**Hand-over after the visit to the dish distributor**

The customer sells small satellite dishes and radio antennas to installers, and needs a tilting wall bracket with a short mast to go in the same kit. Installers now carry several brackets, because every site differs. They want one stock item. Volume is 100,000 a year.

What it must do:

- Take the customer's clamps, made for 38 mm round masts. They need 90 mm of straight mast.
- Stand the mast plumb on anything from a flat roof to an upright wall.
- On an open wall, hold the mast's axis at least 240 mm out, so that a 0.45 m dish can turn. On narrow balconies the same item must keep it within 180 mm.
- Carry 13.6 kg of dish and radio, plus a 32 m/s gust on the dish. Take both at the mast top, the gust as 133 N, level, from any side. It must not slip or take a set at 1.5 times these loads.
- Fix with 8 mm wall screws, or to a pole with the customer's M6 U-bolts, 60 to 64 mm between leg centres. The face on the wall may cover 210 x 140 mm at most.
- Be aimed by one person on a ladder with the kit's single 10 mm spanner, with nothing to take off.
- Weigh no more than 1.3 kg, to keep the kit in its parcel band.
- Last ten years outdoors without rust streaks on the wall. Light grey, like the dishes.

Price: 4 euros ex works, packed. The buyer won't move on this.

We are a general metalware maker: machining, welding, coil-fed presses, tube work, a paint line and our own toolroom. Outside we can call on foundries, plastics moulders, galvanisers, spring makers and fastener stockists.

## Design

**One mast for a roof and a wall**

The hard part of the brief is the range of sites. The mast has to be plumb when the wall face is upright, when it lies flat, and at every roof pitch between. That is 90 degrees of tilt. One setting must also hold the mast 240 mm out, and another keep it within 180 mm.

A straight mast on a hinge is the cheapest idea. On a wall, though, plumb means parallel to the wall, so the mast stands only as far out as its hinge. A mast with a right-angle bend gives reach, but its inner leg must then swing from square to the wall right down to flat along the roof, all to one side. The lock would travel far out sideways and the bracket would have to grow to follow it.

A single bend near 45 degrees shares the swing out. I take 47 degrees. The inner leg then stands 43 degrees from square on a wall and 47 degrees the other way on a flat roof. I allow 50 degrees each way.

Unequal legs settle the reach. The tube has a 270 mm leg, a bend of 152 mm centre-line radius and a 108 mm leg. With the long leg in the bracket, the plumb mast stands 275 mm from the wall; with the short leg there, 156 mm. Both ends therefore get the same holes, and the installer turns the tube end for end on the ground. The shorter free leg still gives the clamp its 90 mm.

**Holding the angle**

With the long leg in the bracket and the mast plumb, its top is 205 mm out from the pivot and 365 mm above it. Weight and outward wind ask for 133 N x 0.205 m + 133 N x 0.365 m = 76 N m, or 114 N m with the factor of 1.5. The short leg in the bracket asks for less, about 67 N m.

Teeth or a row of holes would hold this, but only in steps, and an installer needs to stop exactly at plumb. I use friction: the tube sits between two ears, turns on a pivot bolt, and is clamped through arc slots 42 mm from the pivot.

One long bolt through both ears and the tube would be the obvious clamp. It would squeeze a hollow tube with nothing inside it, and a spacer sleeve costs money and a fiddly assembly step. Instead there are two short M6 carriage bolts, each with its head inside the tube and its nut outside an ear. Each one grips a single tube wall against a single ear, and no force crosses the bore.

At 8 N m an M6 bolt pulls about 8 / (0.2 x 0.006) = 6.7 kN. With a friction coefficient of 0.2, the two tube contacts hold 2 x 6,670 x 0.2 x 0.042 = 112 N m. The nut faces grip the ears too, and must add the last 2 N m. At a 30 mm radius the tube contacts would hold 80 N m, which asks far more of the nut faces.

Square necks let one spanner do the whole adjustment. The lock bolts' necks sit in 7 mm square holes in the tube, and the pivot bolt's neck in a square hole in the ear. The lock bolts also stop the swing at the blunt ends of the slots.

**Wall thickness and the short neck**

The lock bolt is an ISO 8678 M6 x 16 with a 3 mm neck. A 1.5 mm tube wall and a 2.5 mm ear make 4 mm, so the nut clamps 1 mm before it meets the neck. A 1 mm tube would halve that margin and dent more under the lock heads. A 2 mm tube would weigh 0.89 kg against 0.68 kg and take the whole bracket past 1.3 kg. So the tube is 38 x 1.5 mm.

The pivot is a DIN 603 M6 x 55. Its 4 mm neck runs through the ear and on into the near wall of the tube, so that wall has a 9.2 mm hole to turn round the neck's corners, which measure 8.8 mm across. The far wall has 6.6 mm. The wide hole is on opposite walls at the two ends, so it always faces the bolt head.

**Two ears from one sheet**

Welding two ears to a flat plate needs little tooling, but it adds handling and weld seams to every bracket and burns off the zinc beside them. At 100,000 a year and 4 euros, a press tool is the better spend. Stainless steel would answer the rust question but not the price, so both made pieces are galvanised steel with light grey polyester powder: DX51D for the tube, and 2.5 mm HX340LAD for the wall plate, whose ears carry the side wind. The zinc protects the bore, where powder does not reach.

The plate is an hourglass, 183 x 125 mm. A wall runs along each long edge: 10 mm rims at the wide ends, rising at the waist into round ears 85 mm high. The rims stiffen the ends where the screws pull. Under weight and outward wind the plate tips about its lower edge with 97 N m. The upper screws are 174.5 mm from that edge, so each takes about 280 N.

The pivot is 70 mm from the wall. The corner of the tube's tail sweeps a 59 mm radius, which leaves 8 mm to the sheet. The ears are 38.8 mm apart as pressed. With four coated faces at about 0.07 mm each, some 0.5 mm of play remains, and the nuts spring the ears in to take it up.

The sheet stretches where the waist flares and is squeezed at the shoulders, so the curves there are wide, 23 and 20 mm, and the inside bend radius is two thicknesses. The blank goes in without holes. It is formed on a pressure pad, restruck, trimmed and only then pierced, because holes cut first would distort. Tumbling breaks the edges before coating.

The tube is cut, deburred and draw-bent over a mandrel at four diameters. Holes follow the bend, so that they lie square to its plane; the lock holes are then squared. Bolts and serrated flange nuts are bought, zinc flake coated, all M6 with a 10 mm spanner.

**Putting it together**

The tube goes between the ears, the pivot bolt in from the right, and its nut on the left. Each lock bolt is fed into the open tail and out through its square hole and slot, and takes its nut. On site, one turn back on each nut frees the tilt. The lock nuts then go to 8 N m and the pivot nut to 2 N m.

**Checking against the brief**

- Mast clamp: met on length, 108 mm straight. The tube is 38.0 mm bare but about 38.14 mm over its coat, so a tight closed clamp has to be tried.
- Plumb from flat roof to wall: met. There are 3 degrees to spare on the roof and 7 on the wall, each about one less once the lock necks have drawn into the slots.
- Reach: met, 275 mm and 156 mm.
- No slip at 1.5 times load: to be tested. The tube contacts give 112 of the 114 N m, and the nut faces must add the rest. They must also make up for the pull that springs the ears in, about twice as much in 2.5 mm sheet as in 2 mm. Weight hung in front of the mast asks more of them. Friction through paint is not proven. The ears' pull has to be worked out first.
- No set at 1.5 times load: to be tested. Side wind is the hard case. In a 2 mm ear I estimate about 255 MPa at a slot end under the plain load, so 1.5 times is 383 MPa. That passes the roughly 270 MPa I expect of DX51D, which guarantees no yield, and a few tenths of a millimetre could remain at the mast top. The 2.5 mm plate cuts a bending stress to 1.5 x 255 x (2 / 2.5)² = 245 MPa, and a pull along the sheet to 1.5 x 255 x 2 / 2.5 = 306 MPa. HX340LAD guarantees 340 MPa, above either. The thicker sheet costs about 0.10 kg of steel. A load test must confirm it. The tube's own hole edges, in DX51D, have still to be worked out.
- Wall face: met, 183 x 125 mm against 210 x 140 mm at most.
- Fixings: met for the openings. The screw holes are 9 mm before coating and about 8.86 mm after it; at 8.2 mm an 8 mm screw would only just pass, and a thick coat would bind it. The U-bolt openings take 59 to 65 mm between legs, for the 60 to 64 mm asked. Grip on a round pole is to be tested, since the back is flat.
- One spanner, nothing taken off: met for the bare mast, though a plain spanner does not show the torque, so the nut turns that give 8 and 2 N m have to be found. Whether one person can hold a full load while tightening has to be tried; until that is shown, the dish must come off before the tilt is corrected. So with a dish up this is not met: the bracket needs a device that holds the loose mast, or the buyer must say whether setting it bare will do.
- Mass: to be weighed. It is about 1.27 kg as drawn, and steel 3% over its nominal thickness would use up the last 0.03 kg. Sheet and tube need a closer thickness tolerance, or the plate must lose weight.
- Ten years without streaks: to be tested. The pierced edges have powder but no zinc, and the serrated nuts bite into it. The zinc weight is still to be set, and the grey matched to a dish.
- Price: not costed; that must be done before the press tool is ordered. The one-piece pressing, galvanised steel, stock bolts and the missing sleeve all serve it. The thicker, stronger sheet for the wall plate works against it.

Some weak spots stay open. The flat lock heads dent the round bore on first tightening, and the paint in the grip settles, so the lock nuts need a second tightening after some days. The pivot nut must stay at 2 N m, because at 4 N m I expect the unsupported tube to flatten by about 1 mm. Near the ends of the swing a lock nut's flange rides up the waist curve, by 0.35 mm at the stops and by 0.14 mm at the flat-roof setting, where slip must be tested too. A loose mast sinks to its lower stop, so the installer has to hold it. With a dish on the mast that could pull someone off a ladder, so each bracket needs a printed instruction, which is not in the parts list yet: set and lock the bare mast first, hang the dish after, and never slacken a lock nut under it. The sheet's stretch at the waist needs a die try-out in the stronger 2.5 mm steel.

design.py (build123d, millimetres) builds the pieces and their assembly, and ends with product, the parts list, where each made piece names the folder of its shop programs. Its other words: bodies: what moves as one, the first standing still; joints: a tree, each at 0 in the pose drawn; after: joints that move first; holds_by: the pair that keeps a setting, or hand, or load; stops: copies that meet at the end of a range; order: each copy with the way it comes from, and how far; show: about six seconds of the product at work; stands: false if it is held, hung or bolted down; mounted: what a wall, door or bench holds; carries: the load of its use; yearly: how many are made in a year; spec: the ratings, loads, sizes and flows of such a product.

FILE: design.py
"""Tilting J-mount for a small dish: a bent tube that is locked between the ears of a pressed wall plate."""
from math import ceil, cos, degrees, radians, sqrt, tan

from build123d import *


# Mast tube
TUBE_D = 38  # takes the dish clamps for 38 mm (1.5 inch) masts
TUBE_WALL = 1.5
LONG_LEG = 270
SHORT_LEG = 108
BEND_ANGLE = 47
BEND_R = 4 * TUBE_D
END_CHAMFER = 0.3
SQUARE, SQUARE_R = 7, 0.3  # takes the square neck of an M6 carriage bolt, ISO 8678 or DIN 603
SQUARE_FROM_END = 14
PIVOT_HOLE_D = 6.6  # ISO 273 clearance for M6
NECK_HOLE_D = 9.2  # the wall under the pivot bolt's head turns round its DIN 603 neck
LOCK_R = 42  # from the pivot to the lock bolts
TAIL = SQUARE_FROM_END + LOCK_R

# Wall plate
SHEET = 2.5
PLATE_L, PLATE_W = 183, 125
INSIDE_R = 2 * SHEET
EAR_PLAY = 0.4  # a side, before the powder coat
EAR_X = TUBE_D / 2 + EAR_PLAY + SHEET  # outer face of an ear as pressed; tight nuts spring it onto the tube
WAIST_L, WAIST_R = 96, 23  # one curve at all heights
FLARE_ANGLE = 58
SHOULDER_R = 20
EAR_H, EAR_R = 85, 42
EAR_SLOPE = 59
RIM_H, RIM_BLEND_R, RIM_CORNER_R = 10, 30, 2
PIVOT_H = 70
SWING = BEND_ANGLE + 3  # each way from square to the wall, so that the free leg also passes plumb on a flat roof
ARC_SLOT_W, SLOT_CORNER_R = 7, 2.5  # blunt ends, for the lock bolts' square necks
SLOT_END = SWING + degrees(ARC_SLOT_W / 2 / LOCK_R)
SCREW_HOLE_D = 9  # ISO 273 clearance for an 8 mm screw, with room for the coat
SCREW_PITCH_X, SCREW_PITCH_Y = 90, 166
CENTRE_PITCH = 103
U_BOLT_D, U_BOLT_SLOT_L = 6.6, 13  # a hole and a slot take each M6 or 1/4 inch U-bolt; 6.4 clear when coated, ISO 273
U_BOLT_SPAN, U_BOLT_PITCH = 62, 145

# M6 carriage bolts of class 8.8 and DIN 6923 flange nuts
# The lock nuts hold the tilt, at 8 N m; the pivot nut only takes up play, at 2 N m, so that the tube stays round
BOLT_D, PITCH = 6, 1
NECK_W = 6.4
HEAD_H, HEAD_RIM = 3.2, 0.7
PIVOT_HEAD_D = 16  # DIN 603
PIVOT_BOLT_L, PIVOT_THREAD_L, PIVOT_NECK_L = 55, 18, 4  # DIN 603
LOCK_BOLT_L, LOCK_HEAD_D, LOCK_NECK_L = 16, 14.2, 3  # ISO 8678: the neck is shorter than tube wall and ear
# The first tightening draws the mild steel wall flat between head and ear, which seats it
LOCK_SEAT = sqrt((TUBE_D / 2 - TUBE_WALL) ** 2 - (LOCK_HEAD_D / 2) ** 2)
NUT_AF, NUT_H = 10, 6
NUT_TOP_D, NUT_CHAMFER_ANGLE = 9.6, 30
FLANGE_D, FLANGE_H, FLANGE_ANGLE = 14.2, 1.1, 20

# Settings
TILT = 36  # the long leg above level
SLACK = 360  # the turn of each nut that frees the tube
FLOAT = PITCH * SLACK / 360
RATED_N = 133  # 13.6 kg of dish and radio
WIND_N = 133  # a 0.45 m dish at 32 m/s


def plate_form(inset=0, run_on=10):
    """The hourglass body that the sheet follows: its outside, or with inset=SHEET its inside."""
    shoulder = WAIST_L / 2 + (PLATE_W / 2 - EAR_X) / tan(radians(FLARE_ANGLE))
    end = PLATE_L / 2 + run_on
    with BuildPart() as form:
        with BuildSketch(Plane.XY.offset(inset)):
            with BuildLine():
                FilletPolyline((EAR_X, 0), (EAR_X, WAIST_L / 2), (PLATE_W / 2, shoulder), (PLATE_W / 2, end),
                               radius=(WAIST_R, SHOULDER_R))
                Line((PLATE_W / 2, end), (0, end))
                mirror(about=Plane.YZ)
                mirror(about=Plane.XZ)
            make_face()
            if inset:
                offset(amount=-inset)
        extrude(amount=EAR_H + run_on)
        fillet(form.edges().group_by(Axis.Z)[0].filter_by(Axis.X, reverse=True), INSIDE_R + SHEET - inset)
    return form.part


def make_wall_plate():
    """The back lies on z = 0 with its length along Y; the ears rise along Z."""
    apex = EAR_H - EAR_R + EAR_R / cos(radians(EAR_SLOPE))
    toe = (apex - RIM_H) / tan(radians(EAR_SLOPE))
    end = PLATE_L / 2
    with BuildPart() as plate:
        add(plate_form())
        add(plate_form(SHEET), mode=Mode.SUBTRACT)
        # Round ears run down into the stiffening rims; trimmed from the side, the flared edges slant
        with BuildSketch(Plane.YZ):
            with BuildLine():
                FilletPolyline((-end, 0), (-end, RIM_H), (-toe, RIM_H), (0, apex), (toe, RIM_H), (end, RIM_H), (end, 0),
                               radius=(RIM_CORNER_R, RIM_BLEND_R, EAR_R, RIM_BLEND_R, RIM_CORNER_R))
                Line((end, 0), (-end, 0))
            make_face()
        extrude(amount=PLATE_W, both=True, mode=Mode.INTERSECT)
        # Arc slots and pivot holes
        with BuildSketch(Plane.YZ) as slot:
            with BuildLine():
                CenterArc((0, PIVOT_H), LOCK_R, 270 - SLOT_END, 2 * SLOT_END)
            trace(line_width=ARC_SLOT_W)
            fillet(slot.vertices(), SLOT_CORNER_R)
            with Locations((0, PIVOT_H)):
                RectangleRounded(SQUARE, SQUARE, SQUARE_R)  # either ear keeps the pivot bolt from turning
        extrude(amount=PLATE_W, both=True, mode=Mode.SUBTRACT)
        # Openings for wall screws and U-bolts
        with BuildSketch():
            with GridLocations(SCREW_PITCH_X, SCREW_PITCH_Y, 2, 2):
                Circle(SCREW_HOLE_D / 2)
            with GridLocations(0, CENTRE_PITCH, 1, 2):
                Circle(SCREW_HOLE_D / 2)
            with GridLocations(0, U_BOLT_PITCH, 1, 2):
                with Locations((U_BOLT_SPAN / 2, 0)):
                    Circle(U_BOLT_D / 2)
                with Locations((-U_BOLT_SPAN / 2, 0)):
                    RectangleRounded(U_BOLT_SLOT_L, U_BOLT_D, SLOT_CORNER_R)
        extrude(amount=SHEET, mode=Mode.SUBTRACT)
    return plate.part


def tube_path():
    """The centre line in the XY plane: from the tail along X, through the pivot at the origin."""
    with BuildLine() as path:
        leg = Line((-TAIL, 0), (LONG_LEG - TAIL, 0))
        bend = JernArc(leg @ 1, leg % 1, BEND_R, BEND_ANGLE)
        PolarLine(bend @ 1, SHORT_LEG, BEND_ANGLE)
    return path.wire()


def tube_ends():
    """A plane at each end of the tube: X points into it, and Z to the pivot bolt's head when that end is between the ears."""
    path = tube_path()
    return [Plane(path @ 0, path % 0, (0, 0, -1)), Plane(path @ 1, -(path % 1), (0, 0, 1))]


def make_mast_tube():
    with BuildPart() as tube:
        with BuildSketch(Plane.YZ.offset(-TAIL)):
            Circle(TUBE_D / 2)
            Circle(TUBE_D / 2 - TUBE_WALL, mode=Mode.SUBTRACT)
        sweep(path=tube_path())
        chamfer([end.outer_wire().edge() for end in tube.faces().filter_by(GeomType.PLANE)], END_CHAMFER)
        # The tail has the same holes as the top, so that either leg goes between the ears
        with BuildSketch(*tube_ends()):
            with Locations((SQUARE_FROM_END, 0)):
                RectangleRounded(SQUARE, SQUARE, SQUARE_R)
            with Locations((TAIL, 0)):
                Circle(PIVOT_HOLE_D / 2)
        extrude(amount=TUBE_D, both=True, mode=Mode.SUBTRACT)
        with BuildSketch(*tube_ends()):
            with Locations((TAIL, 0)):
                Circle(NECK_HOLE_D / 2)
        extrude(amount=TUBE_D, mode=Mode.SUBTRACT)
    return tube.part


def carriage_bolt(length, head_d, neck_l):
    """The head bears on z = 0 and the shank points to -Z."""
    with BuildPart() as bolt:
        with BuildSketch(Plane.XZ):
            with BuildLine():
                Polyline((0, HEAD_H), (0, -length), (BOLT_D / 2, -length), (BOLT_D / 2, 0),
                         (head_d / 2, 0), (head_d / 2, HEAD_RIM))
                TangentArc((0, HEAD_H), (head_d / 2, HEAD_RIM), tangent=(1, 0))
            make_face()
        revolve(axis=Axis.Z)
        chamfer(bolt.edges().sort_by(Axis.Z)[0], PITCH / 2)
        with BuildSketch():
            RectangleRounded(NECK_W, NECK_W, SQUARE_R)
        extrude(amount=-neck_l)
    return bolt.part


def make_pivot_bolt():
    return carriage_bolt(PIVOT_BOLT_L, PIVOT_HEAD_D, PIVOT_NECK_L)


def make_lock_bolt():
    return carriage_bolt(LOCK_BOLT_L, LOCK_HEAD_D, LOCK_NECK_L)


def make_serrated_flange_nut():
    """Stands on z = 0."""
    with BuildPart() as nut:
        with BuildSketch():
            RegularPolygon(NUT_AF / 2, 6, major_radius=False)
        extrude(amount=NUT_H)
        with Locations((0, 0, NUT_H / 2)):
            Cone(NUT_TOP_D / 2 + NUT_H / tan(radians(NUT_CHAMFER_ANGLE)), NUT_TOP_D / 2, NUT_H, mode=Mode.INTERSECT)
        with BuildSketch(Plane.XZ):  # the serrated face is flat
            Polygon((0, 0), (FLANGE_D / 2, 0), (FLANGE_D / 2, FLANGE_H),
                    (0, FLANGE_H + FLANGE_D / 2 * tan(radians(FLANGE_ANGLE))), align=None)
        revolve(axis=Axis.Z)
        Hole(BOLT_D / 2)
    return nut.part


# The wall is the plane y = 0
PIVOT = Vector(0, -PIVOT_H, PLATE_L / 2)
TO_TAIL = Vector(0, 1, 0).rotate(Axis.X, -TILT)
LOCK = PIVOT + TO_TAIL * LOCK_R
RIGHT, LEFT, OUT, DOWN = Vector(1, 0, 0), Vector(-1, 0, 0), Vector(0, -1, 0), Vector(0, 0, -1)


def across(centre, side, distance=0, turn=0):
    """A place to one side of the mast's plane, with Z toward that side and X turned up from level."""
    return Location(Plane(centre + side * distance, OUT.rotate(Axis.X, -turn), side))


def clamp_joints(name, body, centre, side, tip):
    """A nut screws off over its bolt's tip; once it is slack, the bolt has end float in its square hole."""
    bolt, nut = f"{name} bolt", f"{name} nut"
    return [{"name": bolt, "type": "slide", "on": body, "moves": bolt, "at": centre, "axis": -side,
             "range": [0, FLOAT], "after": {nut: SLACK}},  # with its nut off, the bolt comes right out
            {"name": nut, "type": "screw", "on": bolt, "moves": nut, "at": centre + side * EAR_X, "axis": side,
             "pitch": PITCH, "range": [0, 360 * ceil((tip - EAR_X) / PITCH)], "comes_out": True}]


def thread(start, end, male=True):
    return [{"male": male, "d": BOLT_D, "pitch": PITCH, "from": [0, 0, start], "to": [0, 0, end]}]


MAST = across(PIVOT, LEFT, turn=TILT)
MAST_TOP = (MAST * tube_path()) @ 1
WEIGHT = DOWN * RATED_N
NUTS = ["right lock nut", "left lock nut", "pivot nut"]
STEEL = "galvanised steel DX51D"  # the zinc guards the bore, where no powder reaches
PLATE_STEEL = "galvanised steel HX340LAD"  # yields at 340 MPa or more, for side wind at the slot ends
LIGHT_GREY = "#c5c7c0 paint"  # polyester powder

if __name__ == "__main__":
    lock_bolt, nut = make_lock_bolt(), make_serrated_flange_nut()
    assembly = Compound(children=[
        Location((0, 0, PLATE_L / 2), (90, 0, 0)) * make_wall_plate(),  # Wall plate-1
        MAST * make_mast_tube(),  # Mast tube-1
        across(PIVOT, RIGHT, EAR_X) * make_pivot_bolt(),  # Pivot bolt-1
        across(LOCK, LEFT, -LOCK_SEAT, TILT) * lock_bolt,  # Lock bolt-1
        across(LOCK, RIGHT, -LOCK_SEAT, TILT) * lock_bolt,  # Lock bolt-2
        across(LOCK, RIGHT, EAR_X) * nut,  # Serrated flange nut-1
        across(LOCK, LEFT, EAR_X) * nut,  # Serrated flange nut-2
        across(PIVOT, LEFT, EAR_X) * nut,  # Serrated flange nut-3
    ])

product = {
    "name": "Satellite dish wall bracket",
    "yearly": 100000,
    "pieces": {
        "Wall plate": {"folder": "wall_plate", "material": PLATE_STEEL, "finish": LIGHT_GREY},
        "Mast tube": {"folder": "mast_tube", "material": STEEL, "finish": LIGHT_GREY},
        "Pivot bolt": {"bought": "carriage bolt DIN 603 M6x55, class 8.8, zinc flake", "material": "steel",
                       "finish": "zinc steel", "threads": thread(PIVOT_THREAD_L - PIVOT_BOLT_L, -PIVOT_BOLT_L)},
        "Lock bolt": {"bought": "carriage bolt ISO 8678 M6x16, class 8.8, zinc flake", "material": "steel",
                      "finish": "zinc steel", "threads": thread(-LOCK_NECK_L, -LOCK_BOLT_L)},
        "Serrated flange nut": {"bought": "serrated flange nut DIN 6923 M6, class 8, zinc flake", "material": "steel",
                                "finish": "zinc steel", "threads": thread(0, NUT_H, male=False)},
    },
    "bodies": {
        "plate": ["Wall plate-1"], "mast": ["Mast tube-1"],
        "right lock bolt": ["Lock bolt-1"], "right lock nut": ["Serrated flange nut-1"],
        "left lock bolt": ["Lock bolt-2"], "left lock nut": ["Serrated flange nut-2"],
        "pivot bolt": ["Pivot bolt-1"], "pivot nut": ["Serrated flange nut-3"],
    },
    "joints": [
        {"name": "tilt", "type": "hinge", "on": "plate", "moves": "mast", "at": PIVOT, "axis": LEFT,
         "range": [-SWING - TILT, SWING - TILT], "after": dict.fromkeys(NUTS, SLACK),
         "holds_by": ["Serrated flange nut-1", "Wall plate-1"]},  # each ear is gripped between its lock nut and the tube
        *clamp_joints("right lock", "mast", LOCK, RIGHT, LOCK_SEAT + LOCK_BOLT_L),
        *clamp_joints("left lock", "mast", LOCK, LEFT, LOCK_SEAT + LOCK_BOLT_L),
        *clamp_joints("pivot", "plate", PIVOT, LEFT, PIVOT_BOLT_L - EAR_X),
    ],
    "stops": [{"joint": "tilt", "at": end - TILT, "between": [bolt, "Wall plate-1"]}
              for end in (-SWING, SWING) for bolt in ("Lock bolt-1", "Lock bolt-2")],
    "order": [
        {"put": ["Wall plate-1"]},
        {"put": ["Mast tube-1"], "from": OUT, "travel": EAR_H},
        {"put": ["Pivot bolt-1"], "from": RIGHT, "travel": 60},  # the neck hole is on this side, whichever leg is in the plate
        {"put": ["Serrated flange nut-3"], "from": LEFT, "travel": 20},
        # The lock bolts go in through the open tail
        {"put": ["Lock bolt-1"], "path": [LEFT * 22, TO_TAIL * 22, DOWN * 80]},
        {"put": ["Serrated flange nut-1"], "from": RIGHT, "travel": 20},
        {"put": ["Lock bolt-2"], "path": [RIGHT * 22, TO_TAIL * 22, DOWN * 80]},
        {"put": ["Serrated flange nut-2"], "from": LEFT, "travel": 20},
    ],
    "show": [
        {"move": dict.fromkeys(NUTS, SLACK), "seconds": 0.8},
        {"move": {"tilt": -SWING - TILT}, "seconds": 1.8},
        {"move": {"tilt": SWING - TILT}, "seconds": 2},
        {"move": {"tilt": 90 - BEND_ANGLE - TILT}, "seconds": 0.6},  # the free leg stands plumb
        {"move": dict.fromkeys(NUTS, 0), "seconds": 0.8},
    ],
    "carries": [{"on": ["Mast tube-1"], "newtons": RATED_N}],
    "stands": False,
    "mounted": ["Wall plate-1"],  # by the installer's four corner screws, or two U-bolts
    "spec": {"size": [PLATE_W, None, None], "grams": 1270, "use": "outdoor", "celsius": [-30, 60],
             "loads": [{"on": "Mast tube-1", "newtons": round(load.length), "way": load.normalized(), "at": MAST_TOP}
                       for load in (WEIGHT, WEIGHT + RIGHT * WIND_N, WEIGHT + OUT * WIND_N)]},
}
